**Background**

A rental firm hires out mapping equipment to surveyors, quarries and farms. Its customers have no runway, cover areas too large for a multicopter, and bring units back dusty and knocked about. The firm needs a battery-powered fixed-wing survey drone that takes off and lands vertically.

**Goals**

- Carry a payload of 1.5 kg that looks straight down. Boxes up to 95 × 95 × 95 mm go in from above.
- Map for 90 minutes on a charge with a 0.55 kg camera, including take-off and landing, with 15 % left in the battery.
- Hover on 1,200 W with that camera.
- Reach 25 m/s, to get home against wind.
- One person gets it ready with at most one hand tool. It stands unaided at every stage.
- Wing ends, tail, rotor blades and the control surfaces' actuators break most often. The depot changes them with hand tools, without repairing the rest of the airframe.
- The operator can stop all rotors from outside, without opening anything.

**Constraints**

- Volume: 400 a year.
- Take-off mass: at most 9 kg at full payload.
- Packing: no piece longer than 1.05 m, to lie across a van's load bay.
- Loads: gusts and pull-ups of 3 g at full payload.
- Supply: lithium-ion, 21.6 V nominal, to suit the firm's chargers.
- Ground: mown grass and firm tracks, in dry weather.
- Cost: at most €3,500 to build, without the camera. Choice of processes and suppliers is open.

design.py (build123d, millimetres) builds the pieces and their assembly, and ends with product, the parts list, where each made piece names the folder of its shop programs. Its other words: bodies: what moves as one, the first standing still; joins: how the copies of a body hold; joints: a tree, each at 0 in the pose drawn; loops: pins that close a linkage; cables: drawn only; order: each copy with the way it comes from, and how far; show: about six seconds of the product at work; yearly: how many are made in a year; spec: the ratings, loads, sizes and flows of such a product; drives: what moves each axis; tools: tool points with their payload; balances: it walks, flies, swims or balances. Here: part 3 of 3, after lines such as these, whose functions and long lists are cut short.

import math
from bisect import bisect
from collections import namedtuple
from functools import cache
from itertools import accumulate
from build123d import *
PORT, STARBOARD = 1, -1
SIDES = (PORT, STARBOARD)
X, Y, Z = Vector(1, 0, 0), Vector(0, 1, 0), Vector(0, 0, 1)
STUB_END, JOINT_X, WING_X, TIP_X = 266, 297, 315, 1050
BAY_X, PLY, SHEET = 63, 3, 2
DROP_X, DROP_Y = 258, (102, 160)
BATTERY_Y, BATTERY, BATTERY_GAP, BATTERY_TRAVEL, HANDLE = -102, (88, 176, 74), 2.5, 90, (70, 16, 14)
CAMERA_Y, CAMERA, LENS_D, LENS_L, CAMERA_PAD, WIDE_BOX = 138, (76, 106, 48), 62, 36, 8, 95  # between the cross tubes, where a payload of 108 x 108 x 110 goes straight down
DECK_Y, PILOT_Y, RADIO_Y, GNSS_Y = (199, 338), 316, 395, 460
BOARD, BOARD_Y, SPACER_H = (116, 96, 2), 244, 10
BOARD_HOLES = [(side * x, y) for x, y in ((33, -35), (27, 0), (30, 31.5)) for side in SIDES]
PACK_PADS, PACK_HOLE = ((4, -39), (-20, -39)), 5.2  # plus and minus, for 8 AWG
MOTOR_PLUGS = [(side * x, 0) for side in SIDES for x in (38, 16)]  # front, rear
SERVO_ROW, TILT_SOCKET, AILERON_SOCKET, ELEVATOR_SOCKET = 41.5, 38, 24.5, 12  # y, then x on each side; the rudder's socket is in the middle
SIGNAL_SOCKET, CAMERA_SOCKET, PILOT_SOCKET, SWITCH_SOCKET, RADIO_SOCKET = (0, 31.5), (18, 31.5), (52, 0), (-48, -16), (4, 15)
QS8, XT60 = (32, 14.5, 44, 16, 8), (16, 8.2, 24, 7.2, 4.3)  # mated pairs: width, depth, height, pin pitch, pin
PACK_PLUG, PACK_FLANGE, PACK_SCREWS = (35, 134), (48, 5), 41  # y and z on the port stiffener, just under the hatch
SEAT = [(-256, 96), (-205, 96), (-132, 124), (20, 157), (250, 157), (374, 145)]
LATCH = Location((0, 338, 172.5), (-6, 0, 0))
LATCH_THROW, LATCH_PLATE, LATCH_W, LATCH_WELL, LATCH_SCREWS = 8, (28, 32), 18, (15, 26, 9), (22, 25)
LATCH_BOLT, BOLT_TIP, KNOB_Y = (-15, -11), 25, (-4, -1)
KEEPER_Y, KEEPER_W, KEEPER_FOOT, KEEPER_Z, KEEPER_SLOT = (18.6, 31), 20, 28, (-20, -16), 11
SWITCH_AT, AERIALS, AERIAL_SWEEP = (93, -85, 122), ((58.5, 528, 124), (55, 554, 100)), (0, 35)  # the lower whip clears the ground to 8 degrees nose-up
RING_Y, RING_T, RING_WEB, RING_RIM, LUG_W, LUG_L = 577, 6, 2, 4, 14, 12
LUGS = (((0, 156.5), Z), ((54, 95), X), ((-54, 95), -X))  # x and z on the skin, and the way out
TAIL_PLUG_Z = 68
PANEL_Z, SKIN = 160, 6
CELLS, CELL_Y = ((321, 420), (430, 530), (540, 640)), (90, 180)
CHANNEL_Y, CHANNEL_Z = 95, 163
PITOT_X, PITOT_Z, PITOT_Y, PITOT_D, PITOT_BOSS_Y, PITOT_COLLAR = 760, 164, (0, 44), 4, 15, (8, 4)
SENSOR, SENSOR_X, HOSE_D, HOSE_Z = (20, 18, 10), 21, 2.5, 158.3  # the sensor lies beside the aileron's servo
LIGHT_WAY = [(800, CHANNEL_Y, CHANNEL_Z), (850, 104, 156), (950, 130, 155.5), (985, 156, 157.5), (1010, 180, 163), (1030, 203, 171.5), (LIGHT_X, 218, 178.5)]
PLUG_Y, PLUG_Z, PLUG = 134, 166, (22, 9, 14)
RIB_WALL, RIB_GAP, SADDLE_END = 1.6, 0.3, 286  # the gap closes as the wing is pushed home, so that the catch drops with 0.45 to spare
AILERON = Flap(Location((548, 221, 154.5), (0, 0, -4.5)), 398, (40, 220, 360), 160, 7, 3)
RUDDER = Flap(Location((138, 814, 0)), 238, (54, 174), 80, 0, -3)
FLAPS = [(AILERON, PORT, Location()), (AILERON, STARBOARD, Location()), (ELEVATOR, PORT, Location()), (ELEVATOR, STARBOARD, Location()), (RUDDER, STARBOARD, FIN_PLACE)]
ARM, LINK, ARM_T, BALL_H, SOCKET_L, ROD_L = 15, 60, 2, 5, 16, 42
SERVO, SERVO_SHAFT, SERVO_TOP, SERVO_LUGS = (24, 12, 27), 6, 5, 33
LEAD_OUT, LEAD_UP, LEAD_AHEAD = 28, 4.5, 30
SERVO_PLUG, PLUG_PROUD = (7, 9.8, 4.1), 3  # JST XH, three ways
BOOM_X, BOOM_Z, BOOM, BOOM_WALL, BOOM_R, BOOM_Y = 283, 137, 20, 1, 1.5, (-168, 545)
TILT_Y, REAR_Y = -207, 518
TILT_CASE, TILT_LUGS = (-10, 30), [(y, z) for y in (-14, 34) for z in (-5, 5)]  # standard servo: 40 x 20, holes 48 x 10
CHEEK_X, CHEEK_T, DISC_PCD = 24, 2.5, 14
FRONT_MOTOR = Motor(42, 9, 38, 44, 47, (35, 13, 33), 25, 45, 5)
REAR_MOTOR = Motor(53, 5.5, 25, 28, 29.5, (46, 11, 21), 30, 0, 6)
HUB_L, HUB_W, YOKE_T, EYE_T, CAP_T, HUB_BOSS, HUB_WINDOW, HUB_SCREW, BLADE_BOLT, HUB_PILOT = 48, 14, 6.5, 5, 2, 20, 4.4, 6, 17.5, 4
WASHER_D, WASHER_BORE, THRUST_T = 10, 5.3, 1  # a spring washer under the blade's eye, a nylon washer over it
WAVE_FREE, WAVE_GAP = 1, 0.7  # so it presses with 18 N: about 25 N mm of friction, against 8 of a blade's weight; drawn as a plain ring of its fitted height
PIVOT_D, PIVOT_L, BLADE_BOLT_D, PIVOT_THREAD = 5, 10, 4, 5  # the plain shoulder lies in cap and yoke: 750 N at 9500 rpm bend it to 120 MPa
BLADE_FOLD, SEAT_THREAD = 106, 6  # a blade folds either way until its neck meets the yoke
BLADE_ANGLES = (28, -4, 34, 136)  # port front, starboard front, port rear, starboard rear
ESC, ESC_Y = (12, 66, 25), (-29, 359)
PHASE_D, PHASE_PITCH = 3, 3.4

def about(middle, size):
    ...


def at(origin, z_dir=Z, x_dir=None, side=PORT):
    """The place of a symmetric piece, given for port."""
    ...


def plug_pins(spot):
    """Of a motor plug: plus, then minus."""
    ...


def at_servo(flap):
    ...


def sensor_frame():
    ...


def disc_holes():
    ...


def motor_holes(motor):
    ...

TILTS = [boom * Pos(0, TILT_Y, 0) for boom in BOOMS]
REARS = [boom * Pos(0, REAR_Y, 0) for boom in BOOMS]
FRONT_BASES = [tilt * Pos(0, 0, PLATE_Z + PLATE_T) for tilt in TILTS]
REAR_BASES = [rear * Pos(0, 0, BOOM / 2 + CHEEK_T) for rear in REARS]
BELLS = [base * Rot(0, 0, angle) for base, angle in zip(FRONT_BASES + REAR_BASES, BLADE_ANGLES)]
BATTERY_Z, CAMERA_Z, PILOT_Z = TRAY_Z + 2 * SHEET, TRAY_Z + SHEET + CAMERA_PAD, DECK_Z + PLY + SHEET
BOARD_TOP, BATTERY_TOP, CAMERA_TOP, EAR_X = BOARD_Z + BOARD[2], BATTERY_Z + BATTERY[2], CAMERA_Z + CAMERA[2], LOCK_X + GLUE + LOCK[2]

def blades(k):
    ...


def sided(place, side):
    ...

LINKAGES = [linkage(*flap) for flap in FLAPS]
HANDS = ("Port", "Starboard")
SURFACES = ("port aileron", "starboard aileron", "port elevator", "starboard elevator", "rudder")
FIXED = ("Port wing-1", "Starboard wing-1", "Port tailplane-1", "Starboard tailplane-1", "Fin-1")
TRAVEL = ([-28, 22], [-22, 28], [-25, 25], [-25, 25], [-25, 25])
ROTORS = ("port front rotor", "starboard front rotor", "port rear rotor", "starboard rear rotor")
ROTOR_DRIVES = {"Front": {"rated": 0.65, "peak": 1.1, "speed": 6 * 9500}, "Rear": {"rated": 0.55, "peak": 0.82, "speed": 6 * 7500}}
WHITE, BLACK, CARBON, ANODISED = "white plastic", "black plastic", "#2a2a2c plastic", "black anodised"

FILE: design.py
def of(name, k=0, count=1):
    """The k-th set of copies of a piece."""
    return [f"{name}-{k * count + i + 1}" for i in range(count)]


def hinge_copies(name, k):
    first = sum(len(flap.hinges) for flap, *_ in FLAPS[:k])
    return [f"{name}-{first + i + 1}" for i in range(len(FLAPS[k][0].hinges))]


def made(name, material, finish):
    return {name: {"folder": name.lower().replace(" ", "_"), "material": material, "finish": finish}}


def bought(name, what, finish, grams, material=None, **more):
    return {name: {"bought": what, "finish": finish, "grams": grams, **({"material": material} if material else {}), **more}}


def tapped(d, pitch, start, way, depth):
    return {"male": False, "d": d, "pitch": pitch, "from": list(start), "to": list(Vector(start) + way * depth)}


def motor_pieces(end, motor, what, grams):
    return (bought(f"{end} stator", what, "blackened steel", grams[0], "aluminium 6061-T6", threads=[tapped(3, 0.5, (x, y, 0), Z, 8) for x, y in motor_holes(motor)])
            | bought(f"{end} winding", what, "copper", grams[1], "copper") | bought(f"{end} motor bearing", what, "steel", 2, "bearing steel 100Cr6")
            | bought(f"{end} bell", what, "blackened steel", grams[2], "mild steel S235", threads=[tapped(3, 0.5, (x, 0, motor.seat), -Z, SEAT_THREAD) for x in (-HUB_SCREW, HUB_SCREW)]))


TILT_SERVO = "double-shaft digital servo, steel gears, 7.4 V, 2.9 N m, 3 A stall"
SURFACE_SERVO = "12 mm metal-gear digital servo with plug-in lead, 7.4 V, 0.35 N m, 0.8 A stall"
BATTERY_STRAP, CAMERA_STRAP = "hook-and-loop strap 20 x 400", "hook-and-loop strap 20 x 330"
PIECES = {}
for entry in (
        *(made(f"{hand} {name}", "foam", WHITE) for hand in HANDS for name in ("fuselage", "stub panel", "wing", "wing panel", "aileron", "tail cone", "tailplane", "elevator")),  # EPO; the foam here is five times as dense
        *(made(name, "foam", WHITE) for name in ("Hatch", "Fin", "Rudder")),
        *(made(name, "foam", BLACK) for name in ("Landing pad", "Battery cushion", "Camera cushion", "Autopilot cushion")),  # EVA
        *(made(f"{hand} {name}", "ASA", BLACK) for hand in HANDS for name in ("inner rib", "outer rib")), made("Screw boss", "ASA", BLACK), made("Horn", "PA6", WHITE),
        *(made(name, "PA12", BLACK) for name in ("Front ring", "Rear ring", "Tail block", "Boom plug", "Leg")), made("Latch keeper", "PA12", WHITE),
        *(made(name, "plywood", "plywood") for name in ("Stiffener", "Deck", "Shelf", "Hatch spine")),
        *(made(name, "PC", BLACK) for name in ("Battery tray", "Camera tray", "Servo cover")),
        *(made(name, "aluminium 6061-T6", ANODISED) for name in ("Tilt frame", "Cheek", "Motor plate", "Rear plate", "Hub cap", "Boom bush", "Rib sleeve")),
        made("Hub yoke", "aluminium 7075-T6", ANODISED), made("Power board", "FR4", "green"),
        {"Wing catch": made("Wing catch", "stainless spring steel 301", "stainless steel")["Wing catch"] | {"flexible": True}},
        bought("Latch case", "spring-loaded hatch latch", BLACK, 7, "PA6"), bought("Latch bolt", "spring-loaded hatch latch", BLACK, 1, "PA6"),
        bought("Battery", "lithium-ion battery 6S5P 21700, 21.6 V 25 Ah, 225 A, with protection board, fuse and thermistor", "#27508f plastic", 2150),
        bought("Battery strap", BATTERY_STRAP, BLACK, 5, "fabric"), bought("Battery strap end", BATTERY_STRAP, BLACK, 2, "fabric"),
        bought("Camera strap", CAMERA_STRAP, BLACK, 4, "fabric"), bought("Camera strap end", CAMERA_STRAP, BLACK, 2, "fabric"),
        bought("Camera", "36-megapixel mapping camera with 35 mm lens, 7.4 V 4 W", BLACK, 550),
        bought("Autopilot", "autopilot flight controller board in its case, with gyros, accelerometers and barometer, 5 V 2.5 W", "#d9661f plastic", 73),
        bought("Radio", "telemetry and control radio with a free pulse output, 5 V 2 W", "aluminium", 24), bought("Satellite receiver", "GNSS receiver with compass, 5 V 0.5 W", "#1f6b45 plastic", 30),
        bought("Battery plug", "QS8 anti-spark keyed connector pair with panel flange, 150 A, 300 A peak", BLACK, 40,
               threads=[tapped(3, 0.5, (x, 0, 0), -Z, PACK_FLANGE[1]) for x in about(0, PACK_SCREWS)]),
        bought("Motor plug", "AMASS XT60 keyed connector pair, 60 A", "#e0b020 plastic", 7),
        bought("Board spacer", "hexagon spacer M3 x 10, tapped through", "brass", 1.7, "brass C360", threads=[tapped(3, 0.5, (0, 0, 0), Z, SPACER_H)]),
        bought("Fin sleeve", "nylon spacer 6 x 3.2 x 20", BLACK, 0.5, "PA6"), bought("Arming switch", "shrouded changeover slide switch, gold contacts, 30 V 0.5 A", BLACK, 4),
        bought("Aerial", "whip aerial on SMA bulkhead", BLACK, 12),
        *(bought(name, f"carbon fibre tube {size}", CARBON, grams) for name, size, grams in (
            ("Main cross tube", "14 x 12 x 588", 38), ("Rear cross tube", "12 x 10 x 588", 32), ("Main spar", "12 x 10 x 650", 34), ("Rear spar", "10 x 8 x 320", 14),
            ("Tail spar", "6 x 4 x 480", 12), ("Fin spar", "8 x 6 x 110", 4), ("Boom", "20 x 20 x 1 square x 713", 84))),
        *(bought(f"{joint} {half}", f"nine-way keyed {half}, 5 A", BLACK, 4) for joint in ("Wing", "Tail") for half in ("socket", "plug")),
        bought("Pitot tube", "pitot tube 4 x 44", ANODISED, 1.5, "aluminium 6061-T6"), bought("Airspeed sensor", "differential pressure sensor, 5 V 0.02 W", BLACK, 4),
        bought("Tip light", "LED navigation light, 5 V 0.5 W", BLACK, 4),
        bought("Hinge fork", "nylon pin hinge 3 x 36", WHITE, 0.2, "PA6"), bought("Hinge eye", "nylon pin hinge 3 x 36", WHITE, 0.2, "PA6"),
        bought("Servo", SURFACE_SERVO, BLACK, 14), bought("Servo arm", SURFACE_SERVO, BLACK, 1), bought("Servo plug", SURFACE_SERVO, WHITE, 0.3),
        bought("Link ball", "M2 ball link", "steel", 0.4, "brass C360"), bought("Link socket", "M2 ball link", BLACK, 0.3, "PA6", threads=[tapped(2, 0.4, (SOCKET_L, 0, 0), -X, 8)]),
        bought("Speed controller", "brushless speed controller, 6S, 60 A, sensorless", "#1c1c1e plastic", 50),
        bought("Controller tape", "cloth tape 18 wide", "#141414 plastic", 0.6, "fabric"), bought("Lead tape", "cloth tape 18 wide, one turn", "#141414 plastic", 0.5, "fabric"),
        bought("Tilt servo", TILT_SERVO, "#3a3b3f plastic", 58),
        bought("Tilt output", TILT_SERVO, "aluminium", 9, "aluminium 6061-T6", threads=[tapped(2.5, 0.45, (u * CHEEK_X, y, z), -u * X, 3.5) for u in (1, -1) for y, z in disc_holes()]),
        motor_pieces("Front", FRONT_MOTOR, "brushless outrunner motor 3520, 500 rpm/V, 22 V, 60 A peak", (85, 40, 78)),
        motor_pieces("Rear", REAR_MOTOR, "brushless outrunner motor 4610, 400 rpm/V, 22 V, 35 A peak", (75, 36, 62)),
        bought("Blade bolt", "button-head shoulder screw 5 x 10, M4 x 5, class 10.9, with locking patch", "zinc steel", 2.5, "alloy steel 42CrMo4",
               threads=[tapped(BLADE_BOLT_D, 0.7, (0, 0, -PIVOT_L), -Z, PIVOT_THREAD) | {"male": True}]),
        bought("Wave washer", f"light wave spring washer {WASHER_BORE} x {WASHER_D} x 0.25, free height {WAVE_FREE}, 60 N/mm", "stainless steel", 0.1, "stainless spring steel 301"),
        *(bought(name, f"propeller blade {size}", CARBON, grams, "PA6-GF30") for name, size, grams in (
            ("Port front blade", "14 x 8.5 clockwise", 10), ("Starboard front blade", "14 x 8.5 anticlockwise", 10),
            ("Port rear blade", "16 x 5.4 anticlockwise", 12), ("Starboard rear blade", "16 x 5.4 clockwise", 12))),
        {name: {"bought": size, "finish": "zinc steel"} for name, size in {  # machine screws carry a locking patch, plain nuts thread-locker
            "Magnet": "MAGNET 15x4", "Board screw": "ISO7380 M3x6", "Lock nut": "ISO10511 M3", "Catch screw": "TAPPING 2.2x6.5", "Cover screw": "TAPPING 2.2x6.5",
            "Latch screw": "TAPPING 2.2x6.5", "Plug screw": "ISO7380 M3x8",
            "Ring screw": "ISO7380 M3x10", "Fin screw": "ISO7380 M3x30", "Pushrod": "ROD M2x42", "Link screw": "ISO4762 M2x10",
            "Link nut": "ISO4032 M2", "Jam nut": "ISO4032 M2", "Boom bolt": "ISO4762 M4x25", "Frame screw": "ISO7380 M3x8", "Servo screw": "ISO4762 M3x8", "Disc screw": "ISO7380 M2.5x5",
            "Plate screw": "ISO7380 M2.5x8", "Front motor screw": "ISO10642 M3x10", "Rear motor screw": "ISO4762 M3x8", "Washer": "ISO7089 M3", "Servo washer": "ISO7089 M3",
            "Rear motor bolt": "ISO4762 M3x30", "Hub screw": "ISO7380 M3x20"}.items()}, {"Ring insert": {"bought": "INSERT M3x4"}, "Thrust washer": {"bought": "NYLON M5", "finish": BLACK}}):
    PIECES |= entry


def glued(first, *others):
    return [[first, other, "glue"] for other in others]


def motor_copies(end, s):
    return [*of(f"{end} stator", s), *of(f"{end} winding", s), *of(f"{end} motor bearing", s, 2)]


def step(copies, way=None, travel=40):
    copies = [copies] if isinstance(copies, str) else copies
    return {"put": copies} if way is None else {"put": copies, "from": list(way), "travel": travel}


def axis(place):
    return {"at": list(place.position), "axis": list(Plane(place).z_dir)}


HALVES = ("Port fuselage-1", "Starboard fuselage-1")
BODIES = {"frame": [], "hatch": ["Hatch-1", *of("Hatch spine", 0, 2), "Latch case-1", *of("Latch screw", 0, 4), "Magnet-2"], "latch bolt": ["Latch bolt-1"]}
JOINTS = [{"name": "hatch", "type": "slide", "on": "frame", "moves": "hatch", "at": [0, 0, SEAT[3][1]], "axis": list(Z), "range": [0, 60], "after": {"hatch latch": LATCH_THROW}, "comes_out": True, "holds_by": "hand"},
          {"name": "hatch latch", "type": "slide", "on": "hatch", "moves": "latch bolt", "at": list(LATCH.position), "axis": list(-Plane(LATCH).y_dir), "range": [0, LATCH_THROW],
           "holds_by": ["Latch case-1", "Latch bolt-1"]}]
LOOPS, DRIVES = [], []
JOINS = [*glued(HALVES[0], HALVES[1], "Aerial-1", "Aerial-2", "Landing pad-1", "Latch keeper-1", "Magnet-1"), *glued(HALVES[1], "Arming switch-1", "Landing pad-2", "Latch keeper-1"),
         *glued("Hatch-1", *of("Hatch spine", 0, 2), "Latch case-1", "Magnet-2"), *glued("Shelf-1", "Radio-1", "Satellite receiver-1"), *glued("Autopilot cushion-1", "Deck-1", "Autopilot-1"),
         *glued("Battery tray-1", "Battery cushion-1"), *glued("Camera tray-1", "Camera cushion-1"),
         *([strap, held, "tie"] for strap in of("Battery strap", 0, 2) for held in ("Battery-1", "Battery tray-1")), *([strap, held, "tie"] for strap in of("Camera strap", 0, 2) for held in ("Camera-1", "Camera tray-1")),
         *(["Power board-1", plug, "solder"] for plug in of("Motor plug", 0, 4)),
         *([insert, "Rear ring-1", "press"] for insert in of("Ring insert", 0, 3)), *glued("Front ring-1", "Tail socket-1"), *glued("Rear ring-1", "Tail plug-1"),
         *glued("Port tail cone-1", "Starboard tail cone-1"), *glued("Tail block-1", "Tail spar-1"), *glued("Fin-1", "Fin spar-1", "Fin sleeve-1")]

for s, (hand, side) in enumerate(zip(HANDS, SIDES)):
    n, wing, tilt = s + 1, f"{hand} wing-1", f"{hand.lower()} tilt"
    JOINS += [*glued(HALVES[s], f"Stiffener-{n}", "Shelf-1", "Main cross tube-1", "Rear cross tube-1", f"{hand} stub panel-1", f"{hand} inner rib-1", "Front ring-1"),
              *glued(f"Stiffener-{n}", "Battery tray-1", "Camera tray-1", "Deck-1", "Main cross tube-1", "Rear cross tube-1"),
              *glued(f"{hand} inner rib-1", "Main cross tube-1", "Rear cross tube-1", f"Wing socket-{n}", *of("Rib sleeve", s, 2)),
              *glued(f"{hand} outer rib-1", f"Main spar-{n}", f"Rear spar-{n}", f"Wing plug-{n}"), [f"Wing catch-{n}", f"{hand} outer rib-1", "snap"],
              *glued(wing, f"{hand} wing panel-1", f"{hand} outer rib-1", f"Main spar-{n}", f"Rear spar-{n}", f"Pitot tube-{n}", f"Tip light-{n}", *of("Screw boss", s, 4)),
              *glued(f"{hand} tail cone-1", "Rear ring-1", "Tail block-1", "Tail spar-1", f"{hand} tailplane-1"), *glued(f"{hand} tailplane-1", "Tail spar-1"),
              *glued(f"Boom-{n}", f"Leg-{n}", *of("Boom bush", s, 2), *of("Speed controller", s, 2), *of("Controller tape", s, 4), *of("Lead tape", s, 3))]
    BODIES[f"{hand.lower()} cradle"] = [f"Tilt output-{n}", *of("Cheek", s, 2), *of("Disc screw", s, 8), f"Motor plate-{n}", *of("Plate screw", s, 4), *of("Front motor screw", s, 4), *motor_copies("Front", s)]
    JOINTS.append({"name": tilt, "type": "hinge", "on": "frame", "moves": f"{hand.lower()} cradle", "at": list(TILTS[s].position), "axis": list(X), "range": [-10, 90]})
    DRIVES.append({"joint": tilt, "by": [f"Tilt servo-{n}", f"Tilt output-{n}"], "rated": 1, "peak": 2.9, "speed": 350})

for k, rotor in enumerate(ROTORS):
    end, s = ("Front", "Rear")[k // 2], k % 2
    BODIES[rotor] = [*of(f"{end} bell", s), *of("Hub yoke", k), *of("Hub cap", k), *of("Hub screw", k, 2), *of("Blade bolt", k, 2), *of("Wave washer", k, 2), *of("Thrust washer", k, 2)]
    JOINTS.append({"name": rotor, "type": "hinge", "on": f"{HANDS[s].lower()} cradle" if k < 2 else "frame", "moves": rotor, **axis(BELLS[k])})
    DRIVES.append({"joint": rotor, "by": [*of(f"{end} stator", s), *of(f"{end} bell", s)], **ROTOR_DRIVES[end]})
    for n, (blade, place) in enumerate(zip(of(f"{HANDS[s]} {end.lower()} blade", 0, 2), blades(k)), 1):  # the wave washer sets the friction; spinning, the blade swings straight
        BODIES[fold := f"{rotor} blade {n}"] = [blade]
        JOINTS.append({"name": fold, "type": "hinge", "on": rotor, "moves": fold, **axis(place * Pos(BLADE_BOLT, 0, 0)), "range": [-BLADE_FOLD, BLADE_FOLD], "holds_by": [f"Wave washer-{2 * k + n}", blade]})

for k, (surface, drive) in enumerate(zip(SURFACES, LINKAGES)):
    flap, (near, far) = f"{surface.capitalize()}-1", ([f"{name}-{2 * k + end}" for name in ("Link ball", "Link screw", "Link nut")] for end in (1, 2))
    uncovered = [] if FLAPS[k][0] is AILERON else of("Servo", k)
    JOINS += [*glued(FIXED[k], *hinge_copies("Hinge fork", k), *uncovered), *glued(flap, *hinge_copies("Hinge eye", k), *of("Horn", k))]
    BODIES |= {surface: [flap, *hinge_copies("Hinge eye", k), *of("Horn", k), *far], f"{surface} arm": [*of("Servo arm", k), *near], f"{surface} rod": [*of("Pushrod", k), *of("Jam nut", k, 2), *of("Link socket", k, 2)]}
    JOINTS += [{"name": surface, "type": "hinge", "on": "frame", "moves": surface, **axis(drive["axis"]), "range": TRAVEL[k]},
               {"name": f"{surface} servo", "type": "hinge", "on": "frame", "moves": f"{surface} arm", **axis(drive["arm"])},
               {"name": f"{surface} rod", "type": "hinge", "on": f"{surface} arm", "moves": f"{surface} rod", **axis(drive["balls"][0])}]
    LOOPS.append({"between": [f"{surface} rod", surface], **axis(drive["balls"][1])})
    DRIVES.append({"joint": surface, "by": [*of("Servo", k), *of("Servo arm", k)], "rated": 0.12, "peak": 0.35, "speed": 460})


# ---------------------------------------------------------------- order of assembly

def linkage_steps(k):
    """Flap, servo and pushrod onto their fixed surface."""
    surface, drive = SURFACES[k], LINKAGES[k]
    flap, side, place = FLAPS[k]
    level = Plane(place * sided(flap.frame * at((0, 0, 0), Z, Y), side))
    out, aft, along = -Plane(drive["horn"]).z_dir, Plane(drive["horn"]).x_dir, Plane(drive["axis"]).z_dir
    balls, sockets, nuts = (of(name, k, 2) for name in ("Link ball", "Link socket", "Jam nut"))
    way = Plane(drive["sockets"][0]).x_dir
    return [{"group": surface, "steps": [step(f"{surface.capitalize()}-1"), step(of("Horn", k), out), step(hinge_copies("Hinge eye", k) + hinge_copies("Hinge fork", k), out)]},
            step(f"@{surface}", aft, 90), step(of("Servo", k) + of("Servo arm", k) + of("Servo plug", k), -level.z_dir),
            *([step(of("Airspeed sensor", k), -Z), step(of("Servo cover", k), -Z), step(of("Cover screw", k, 4), -Z)] if flap is AILERON else []),
            {"group": f"{surface} rod", "steps": [step(of("Pushrod", k)), step(nuts[0], -way), step(nuts[1], way), step([sockets[0], balls[0]], -way), step([sockets[1], balls[1]], way)]},
            step(f"@{surface} rod", out), step(of("Link screw", k, 2), along, 15), step(of("Link nut", k, 2), -along, 6)]

def boom_steps(s):
    n, side = s + 1, SIDES[s]
    return [step(f"Boom-{n}"), step(of("Boom bush", s, 2), -Z), step(f"Leg-{n}", -Z), step(f"Boom plug-{n}", Y, 60),
            {"group": f"rear motor {n}", "steps": [step([*motor_copies("Rear", s), f"Rear bell-{n}"]), step(f"Rear plate-{n}", -Z), step(of("Rear motor screw", s, 2), -Z)]},
            step(f"@rear motor {n}", Z), step(of("Washer", s, 2), -Z), step(of("Rear motor bolt", s, 2), -Z),
            step(f"Tilt frame-{n}", -Y, 80), step(of("Frame screw", 2 * s, 2), Z), step(of("Frame screw", 2 * s + 1, 2), -Z),
            step([f"Tilt servo-{n}", f"Tilt output-{n}"], -X, 60), step(of("Servo washer", s, 4), -X), step(of("Servo screw", s, 4), -X),
            step(of("Cheek", 2 * s), X), step(of("Disc screw", 2 * s, 4), X), step(of("Cheek", 2 * s + 1), -X), step(of("Disc screw", 2 * s + 1, 4), -X),
            {"group": f"front motor {n}", "steps": [step([*motor_copies("Front", s), f"Front bell-{n}"]), step(f"Motor plate-{n}", -Z), step(of("Front motor screw", s, 4), -Z)]},
            step(f"@front motor {n}", Z), step(of("Plate screw", 2 * s, 2), X), step(of("Plate screw", 2 * s + 1, 2), -X),
            step(of("Speed controller", s, 2), -side * X), {"put": of("Controller tape", s, 4) + of("Lead tape", s, 3), "in_place": "wound"}]


def wing_steps(s):
    """The wing plug comes with its leads. They and the pitot's hose are laid in the open channels, with their ends in the servo's bay, before the panel shuts them in."""
    n, hand, side = s + 1, HANDS[s], SIDES[s]
    return [step(f"{hand} wing-1"), step([f"Main spar-{n}", f"Rear spar-{n}", *of("Screw boss", s, 4)], -Z), step(f"Pitot tube-{n}", -Y, 60), step(f"Tip light-{n}", side * X),
            {"group": f"outer rib {n}", "steps": [step(f"{hand} outer rib-1"), step(f"Wing plug-{n}", -side * X)]}, step(f"@outer rib {n}", -side * X, 200),
            *linkage_steps(s), step(f"{hand} wing panel-1", -Z)]


def rotor_steps(k):
    blade = f"{ROTORS[k].rpartition(' ')[0].capitalize()} blade"
    return [step(of("Hub yoke", k), Z), step(of("Wave washer", k, 2), Z), step(of(blade, 0, 2), Z), step(of("Thrust washer", k, 2), Z), step(of("Hub cap", k), Z),
            step(of("Blade bolt", k, 2), Z), step(of("Hub screw", k, 2), Z)]


def tray_steps(load):
    """The straps are threaded on the bench, with both faces of the tray in reach."""
    return {"group": f"{load.lower()} tray", "steps": [step(f"{load} tray-1"), step(f"{load} cushion-1", Z), {"put": of(f"{load} strap", 0, 2), "in_place": "threaded"}]}


ORDER = [
    step(HALVES[0]),
    # The frame of stiffeners, trays and deck is glued up in the open; each half of the hull then takes it on two pegs
    {"group": "cabin frame", "steps": [
        step("Stiffener-1"), step("Battery plug-1", X, 60), step(of("Plug screw", 0, 2), -X),
        {"group": "deck", "steps": [
            step("Deck-1"), step(of("Board spacer", 0, len(BOARD_HOLES)), Z), step(of("Board screw", 1, len(BOARD_HOLES)), -Z),
            {"group": "power board", "steps": [step("Power board-1"), step(of("Motor plug", 0, 4), Z)]}, step("@power board", Z),
            step(of("Board screw", 0, len(BOARD_HOLES)), Z), step("Autopilot cushion-1", Z), step("Autopilot-1", Z)]}, step("@deck", -X),
        tray_steps("Battery"), step("@battery tray", -X), tray_steps("Camera"), step("@camera tray", -X), step("Stiffener-2", -X)]},
    step("@cabin frame", -X, 150),
    {"group": "shelf", "steps": [step("Shelf-1"), step(["Radio-1", "Satellite receiver-1"], Z)]}, step("@shelf", -X, 160),
    step("Latch keeper-1", -X), step(HALVES[1], -X, 100),
    # The cross tubes go in dry, are centred by the inner ribs, and are glued along their open grooves; the loom is laid before the stub panels go on
    step(["Main cross tube-1", "Rear cross tube-1"], X, 620), step("Front ring-1", Y), step("Tail socket-1", Y),
    step(of("Landing pad", 0, 2), -Z),
    step("Magnet-1", Z, 60), step(of("Aerial", 0, 2), X), step("Arming switch-1", -X),
    *(part for s, (hand, side) in enumerate(zip(HANDS, SIDES)) for part in (
        {"group": f"inner rib {s + 1}", "steps": [step(f"{hand} inner rib-1"), step(of("Wing socket", s), side * X), step(of("Rib sleeve", s, 2), Z),
                                                  step(of("Wing catch", s), Z), step(of("Catch screw", s), Z)]},
        step(f"@inner rib {s + 1}", side * X), step(f"{hand} stub panel-1", -Z),
        {"group": f"boom {s + 1}", "steps": boom_steps(s)}, step(f"@boom {s + 1}", -Z, 60), step(of("Boom bolt", s, 2), Z, 60),
        {"group": f"wing {s + 1}", "steps": wing_steps(s)}, step(f"@wing {s + 1}", side * X, 200))),
    {"group": "tail", "steps": [
        step("Port tail cone-1"), step("Tail block-1", -X), step("Starboard tail cone-1", -X),
        {"group": "rear ring", "steps": [step("Rear ring-1"), step("Tail plug-1", -Y), *(step(of("Ring insert", k), out, 8) for k, (spot, out) in enumerate(LUGS))]}, step("@rear ring", -Y),
        step("Tail spar-1", X, 320), step("Port tailplane-1", X, 220), step("Starboard tailplane-1", -X, 220), *linkage_steps(2), *linkage_steps(3),
        {"group": "fin", "steps": [step("Fin-1"), step("Fin spar-1", -Z, 90), step("Fin sleeve-1", X), *linkage_steps(4)]}, {"put": ["@fin"], "from": list(Z), "travel": 100},
        step("Fin screw-1", X), step("Lock nut-1", -X)]},
    step("@tail", Y), *(step(of("Ring screw", k), out) for k, (spot, out) in enumerate(LUGS)),
    step("Camera-1", Z, 200), step("Battery-1", Z, 200), {"put": of("Battery strap end", 0, 2) + of("Camera strap end", 0, 2), "in_place": "tied"},
    {"group": "hatch", "steps": [step("Hatch-1"), step([*of("Hatch spine", 0, 2), "Magnet-2"], -Z, 100), step(["Latch case-1", "Latch bolt-1"], Z), step(of("Latch screw", 0, 4), Plane(LATCH).z_dir)]},
    {"put": ["@hatch"], "turn": {"at": list((LATCH * Pos(0, KEEPER_Y[0], LATCH_BOLT[1])).position), "axis": list(-X), "angle": 3},  # bolt into its keeper first, then the nose end down
     "path": [list(-Plane(LATCH).y_dir * LATCH_THROW), list(Z * 120)]},
    *(part for k in range(len(ROTORS)) for part in rotor_steps(k))]


# ---------------------------------------------------------------- wiring

def run(body, corners, d, side=PORT):
    """Points and headings along straight runs with bends of 3.3 diameters."""
    spots = [Vector(side * x, y, z) for x, y, z in map(tuple, corners)]
    ways = [(b - a).normalized() for a, b in zip(spots, spots[1:])]
    points = [(spots[0], ways[0])]
    for spot, before, after in zip(spots[1:], ways, ways[1:]):
        reach = 3.3 * d * math.tan(math.radians(before.get_angle(after)) / 2)
        points += [(spot - before * reach, before), (spot + after * reach, after)]
    points.append((spots[-1], ways[-1]))
    return [[body, [round(v, 2) for v in spot], [round(v, 3) for v in way]] for spot, way in points]


def lead(d, colour, corners, side=PORT):
    return {"d": d, "finish": f"{colour} rubber", "through": run("frame", corners, d, side)}


PACK_D, POWER_D, TILT_CORE_D, CORE_D = 5.5, 3.4, 1.3, 1  # 8 and 14 AWG silicone; cores of 22 and 26 AWG
SIGNAL_D, HARNESS_D = 1.6, 2.6  # thin twisted leads; sheathed lead of up to nine signal cores
SERVO_CORES, ASKEW = ("black", "red", "white"), (X + Y + Z) * 0.6
DUCT_Z, SOCKETS_Z, ESC_X = 164, PILOT_Z + 15, BOOM_X - BOOM / 2 - ESC[0] / 2
PLUG_TOP, SERVO_GLAND = BOARD_TOP + XT60[2], SERVO_SHAFT - SERVO[0] - PLUG_PROUD
THIN_X, POWER_X, BEHIND_FRAME = 66.5, (72, 77), 294  # the loom runs behind the stiffeners, clear of the payload bay and of every plug


def ribbon(corners, apart, side=PORT, colours=("black", "red"), d=CORE_D):
    return [lead(d, colour, [Vector(corner) + apart * (d + 0.2) * (k - (len(colours) - 1) / 2) for corner in corners], side) for k, colour in enumerate(colours)]


def on_board(x, y, z=BOARD_TOP):
    return x, BOARD_Y + y, z


def to_duct(start, level, wall, lane):
    """Up from its socket, out past the stiffener, forward behind it, and up into the wing stub."""
    x, y, z = start
    return [start, (x, y, level), (wall, min(y, BEHIND_FRAME), level), (wall, lane, level), (wall, lane, DUCT_Z)]


def to_controller(way, z, y):
    lane = way[-1][1]
    return [*way, (DROP_X, lane, DUCT_Z), (DROP_X, lane, z), (DROP_X, lane + (y - lane) * 0.3, z), (ESC_X, lane + (y - lane) * 0.7, z), (ESC_X, y, z)]


def side_leads(s):
    side, cradle = SIDES[s], f"{HANDS[s].lower()} cradle"
    front, rear = (about(y, ESC[1]) for y in ESC_Y)
    leads = []
    for spot, level, lanes, end in ((MOTOR_PLUGS[0], 113, (108, 113), front[1]), (MOTOR_PLUGS[1], 117.5, (153, 148), rear[0])):
        leads += [lead(POWER_D, colour, to_controller(to_duct(on_board(*pin, PLUG_TOP), level, wall, lane), z, end), side)
                  for colour, pin, wall, lane, z in zip(("red", "black"), plug_pins(spot), POWER_X, lanes, (135, 131))]
    leads += [lead(SIGNAL_D, "white", to_controller(to_duct((x, PILOT_Y - 15, SOCKETS_Z), level, THIN_X, lane), 127.5, end), side)
              for x, level, lane, end in ((40, 125.5, 118, front[1]), (24, 140, 143, rear[0]))]
    socket_back = JOINT_X - PLUG[2]
    leads += [lead(SIGNAL_D, "black", [*to_duct((32, PILOT_Y - 15, SOCKETS_Z), 137, THIN_X, 137), (socket_back, 137, DUCT_Z)], side),
              *ribbon([*to_duct(on_board(AILERON_SOCKET, SERVO_ROW), 133.5, THIN_X, 131), (socket_back, 131, DUCT_Z)], X + Y, side, SERVO_CORES)]

    # The tilt servo's lead is taped under the boom; the servo's gland is on the port side of both booms.
    lane, under, gland = BOOM_X - 7.8, BOOM_Z - BOOM / 2 - 0.7, BOOM_X + side * 14.5
    leads += ribbon([*to_duct(on_board(TILT_SOCKET, SERVO_ROW), 129.5, THIN_X, 124), (DROP_X - 5, 124, DUCT_Z), (DROP_X - 5, 124, under - 3), (lane - 0.5, 100, under), (lane - 0.5, 36, under), (lane, 8, under), (lane, -122, under),
                     (gland, -148, under), (gland, -164, BOOM_Z), (gland, TILT_Y + TILT_CASE[1], BOOM_Z)], X + Y, side, ["black"] * 3, TILT_CORE_D)

    wall = BOOM_X - BOOM / 2 - PHASE_D / 2 - 0.3
    front_z, rear_z = FRONT_BASES[0].position.Z + 5.5, REAR_BASES[0].position.Z + 3
    for k in (-1, 0, 1):
        z, gap = BOOM_Z + k * PHASE_PITCH, k * PHASE_PITCH
        fixed = [(ESC_X, front[0], z), (ESC_X, front[0] - 8, z), (wall, front[0] - 26, z), (wall, -126, z), (240, -172, z - 15), (236, -180, z - 17)]
        moving = [(236, TILT_Y + gap, BOOM_Z + 12), (236, TILT_Y + gap, front_z), (BOOM_X - FRONT_MOTOR.d / 2 + 0.5, TILT_Y + gap, front_z)]
        leads.append({"d": PHASE_D, "finish": "black rubber", "through": run("frame", fixed, PHASE_D, side) + run(cradle, moving, PHASE_D, side)})
        out = [REARS[0] * Rot(0, 0, 35) * Pos(-REAR_MOTOR.d / 2 - reach, -gap, 0) for reach in (13.5 - gap, -0.5)]
        leads.append(lead(PHASE_D, "black", [(ESC_X, rear[1], z), (ESC_X, rear[1] + 8, z), (wall, rear[1] + 26, z), (wall, 473, z), *((*tuple(spot.position)[:2], rear_z) for spot in out)], side))

    plug_back, start = JOINT_X + RIB_GAP + PLUG[2], CELLS[0][0] + 12
    along = lambda y, lane: [(plug_back, y, PLUG_Z), (start, y, PLUG_Z), (start + 50, lane, CHANNEL_Z)]
    gland = (at_servo(AILERON) * Pos(-LEAD_OUT, SERVO_GLAND, LEAD_UP)).position
    turn = (at_servo(AILERON) * Pos(-LEAD_OUT, -52, LEAD_UP)).position
    to_sensor = lambda x, y, z=HOSE_Z: (*tuple((sensor_frame() * Pos(x, y, 0)).position)[:2], z)
    leads += [*ribbon([*along(PLUG_Y + 5, turn.Y), turn, gland], (Y - X) * 0.6 + Z * 0.8, side, SERVO_CORES), *ribbon([*along(PLUG_Y, CHANNEL_Y), *LIGHT_WAY], Y, side),
              lead(SIGNAL_D, "white", [*along(PLUG_Y - 4, CHANNEL_Y - 2.5), to_sensor(-6, -50, PANEL_Z + 1), to_sensor(-6, -32), to_sensor(-6, -SENSOR[1] / 2)], side)]
    hose = [(PITOT_X, PITOT_Y[1], PITOT_Z), (PITOT_X, 57, PITOT_Z), (PITOT_X, 71, HOSE_Z), (PITOT_X, 87, HOSE_Z), to_sensor(0, -42), to_sensor(0, -SENSOR[1] / 2)]
    return [*leads, lead(HOSE_D, "white", hose, side)]


def tail_lead(k, socket_x, x):
    flap, side, place = FLAPS[k]
    turn, gland = ((place * sided(at_servo(flap) * Pos(-LEAD_OUT, y, LEAD_UP), side)).position for y in (-LEAD_AHEAD, SERVO_GLAND))
    entry = (turn.X, turn.Y, 112) if flap is RUDDER else (x, turn.Y, turn.Z)
    socket, plug = RING_Y + RING_T - PLUG[2], RING_Y + RING_T + RIB_GAP + PLUG[2]
    return [*ribbon([on_board(socket_x, SERVO_ROW), on_board(socket_x, SERVO_ROW, 103), (socket_x, 340, 103), (x, 356, 93), (x, socket - 20, TAIL_PLUG_Z), (x, socket, TAIL_PLUG_Z)], ASKEW, colours=SERVO_CORES),
            *ribbon([(x, plug, TAIL_PLUG_Z), (x, plug + 15, TAIL_PLUG_Z), (x, 690, 112), entry, turn, gland], ASKEW, colours=SERVO_CORES)]


def pack_leads(colour, y, pack_x, level, pad):
    """From the pack to its plug, and on from the plug's back to the power board."""
    z, wall = PACK_PLUG[1], BAY_X + PACK_FLANGE[1] + 18.5
    return [lead(PACK_D, colour, [(pack_x, BATTERY_Y + BATTERY[1] / 2, BATTERY_TOP - 7), (pack_x, y, z), (BAY_X - QS8[2], y, z)]),
            lead(PACK_D, colour, [(BAY_X + PACK_FLANGE[1], y, z), (wall, y, z), (wall, y + 30, level), (80, 226, level), on_board(*pad, level), on_board(*pad)])]


# Rails
#   21.6 V, 56 A in hover, 114 A at the motors' rated torques, 195 A with every drive at its peak: battery, 8 AWG pair, QS8 plug, shunts on the power board.
#   21.6 V switched, 190 A: six MOSFETs on the power board, four XT60, a 14 AWG pair to each speed controller (front 60 A, rear 35 A).
#   7.4 V, 3 x 5 A, from three step-down stages. Port and starboard each feed a tilt, an aileron and an elevator servo (4.6 A, all stalled); the third feeds rudder servo and camera (1.4 A).
#   5 V, 1.2 A: a fourth stage, to the radio, and to the autopilot on two contacts a pole; the autopilot feeds satellite receiver, airspeed sensors and tip lights.
# Drives and sensors
#   Each motor: three phase leads from its own 60 A controller, which has a white signal lead from the autopilot.
#   Every servo plugs into the power board, which has their pulses and the camera's trigger by one lead from the autopilot.
#   Tilt servos: Micro-Fit (5 A) and 22 AWG. Aileron, elevator and rudder servos: JST XH (3 A) and 26 AWG, through the wing and tail plugs (5 A).
#   Airspeed sensor and tip light: a signal lead from the autopilot, through the wing plug.
#   Arming switch: three cores to the power board. STOP opens the MOSFETs and so cuts all four rotors, whatever the autopilot does; RUN closes them, and they hold themselves closed.
#     A bouncing contact or a broken lead thus changes nothing in flight, and servos and autopilot never hang on the switch. The QS8 isolates everything.
#   Radio: its own lead to the power board brings it 5 V and takes back a stop pulse, which opens the MOSFETs without the autopilot. Without a pulse they stay as they are.
#     After one they stay open, though the switch still stands at RUN, until it has been to STOP and back.
# The bullet plugs of the phase leads, the plugs on the boards' small sockets and the battery's balance lead are left off
CABLES = [
    *(part for way in zip(("red", "black"), about(PACK_PLUG[0], QS8[3]), (-12, -24), (96, 103), PACK_PADS) for part in pack_leads(*way)),
    *side_leads(0), *side_leads(1), *tail_lead(2, ELEVATOR_SOCKET, 8), *tail_lead(3, -ELEVATOR_SOCKET, -8), *tail_lead(4, 0, -1.5),
    lead(HARNESS_D, "red", [on_board(*PILOT_SOCKET), on_board(*PILOT_SOCKET, 98), (43, PILOT_Y - 5, 98), (43, PILOT_Y - 5, SOCKETS_Z)]),
    lead(HARNESS_D, "black", [on_board(*SIGNAL_SOCKET), on_board(*SIGNAL_SOCKET, 98), on_board(-48, SIGNAL_SOCKET[1], 98), (-43, PILOT_Y - 5, 98), (-43, PILOT_Y - 5, SOCKETS_Z)]),
    lead(HARNESS_D, "black", [on_board(*CAMERA_SOCKET), on_board(*CAMERA_SOCKET, 89), on_board(27, 14, 89), (27, CAMERA_Y + CAMERA[1] / 2, 89)]),
    *ribbon([(-SWITCH_AT[0] + 16, *SWITCH_AT[1:]), (-70, *SWITCH_AT[1:]), (-70, SWITCH_AT[1] + 20, 100), on_board(-70, SWITCH_SOCKET[1], 100),
             on_board(*SWITCH_SOCKET, 100), on_board(*SWITCH_SOCKET)], ASKEW, colours=SERVO_CORES),
    lead(HARNESS_D, "black", [(-36, PILOT_Y + 5, SOCKETS_Z), (-36, PILOT_Y + 5, 109), (-6, 350, 109), (-6, RADIO_Y - 25, 109)]),
    lead(HARNESS_D, "red", [on_board(*RADIO_SOCKET), on_board(*RADIO_SOCKET, 109), (RADIO_SOCKET[0], RADIO_Y - 25, 109)]),
    lead(HARNESS_D, "black", [(36, PILOT_Y + 5, SOCKETS_Z), (36, PILOT_Y + 5, 107), (20, 360, 107), (20, 420, 107), (12, GNSS_Y - 22, 107)]),
    *(lead(2, "black", [(lane, RADIO_Y + 25, 111), (lane, RADIO_Y + 32, 111), (lane + 8, 448, 124), (lane + 10, 496, 124), (lane + 14, y, z), (x - 15, y, z)])
      for lane, (x, y, z) in zip((10, 4), AERIALS))]


def flying(tilt, turns):
    spin = {rotor: way * 360 * turns - (angle if k < 2 else 0) for k, (rotor, way, angle) in enumerate(zip(ROTORS, (-1, 1, 1, -1), BLADE_ANGLES))}
    return {"port tilt": tilt, "starboard tilt": tilt, **spin}


product = {
    "name": "VTOL fixed-wing survey drone",
    "yearly": 400,
    "pieces": PIECES,
    "bodies": BODIES,
    "joins": JOINS,
    "joints": JOINTS,
    "loops": LOOPS,
    "drives": DRIVES,
    "tools": [{"on": "Camera tray-1", "at": [0, CAMERA_Y, CAMERA_Z], "payload_kg": 1.5}],
    "balances": True,
    "cables": CABLES,
    "order": ORDER,
    "show": [{"move": flying(0, 3), "seconds": 1.5, "steady": True}, {"move": flying(60, 6), "seconds": 1.5, "steady": True},
             {"move": {"port tilt": 90, "starboard tilt": 90}, "seconds": 0.6},
             {"move": dict(zip(SURFACES, (20, 20, 22, -22, 22))), "seconds": 0.7}, {"move": dict(zip(SURFACES, (-20, -20, -22, 22, -22))), "seconds": 0.9},
             {"move": {"port tilt": 0, "starboard tilt": 0, **dict.fromkeys(SURFACES, 0)}, "seconds": 1}],
    "spec": {"grams": 7100, "size": [2104, None, 408], "volts": 21.6, "watts": 1200,
             "loads": [{"on": f"{end} stator-1", "newtons": thrust, "way": list(Z)} for end, thrust in (("Front", 47), ("Rear", 40))]},
}
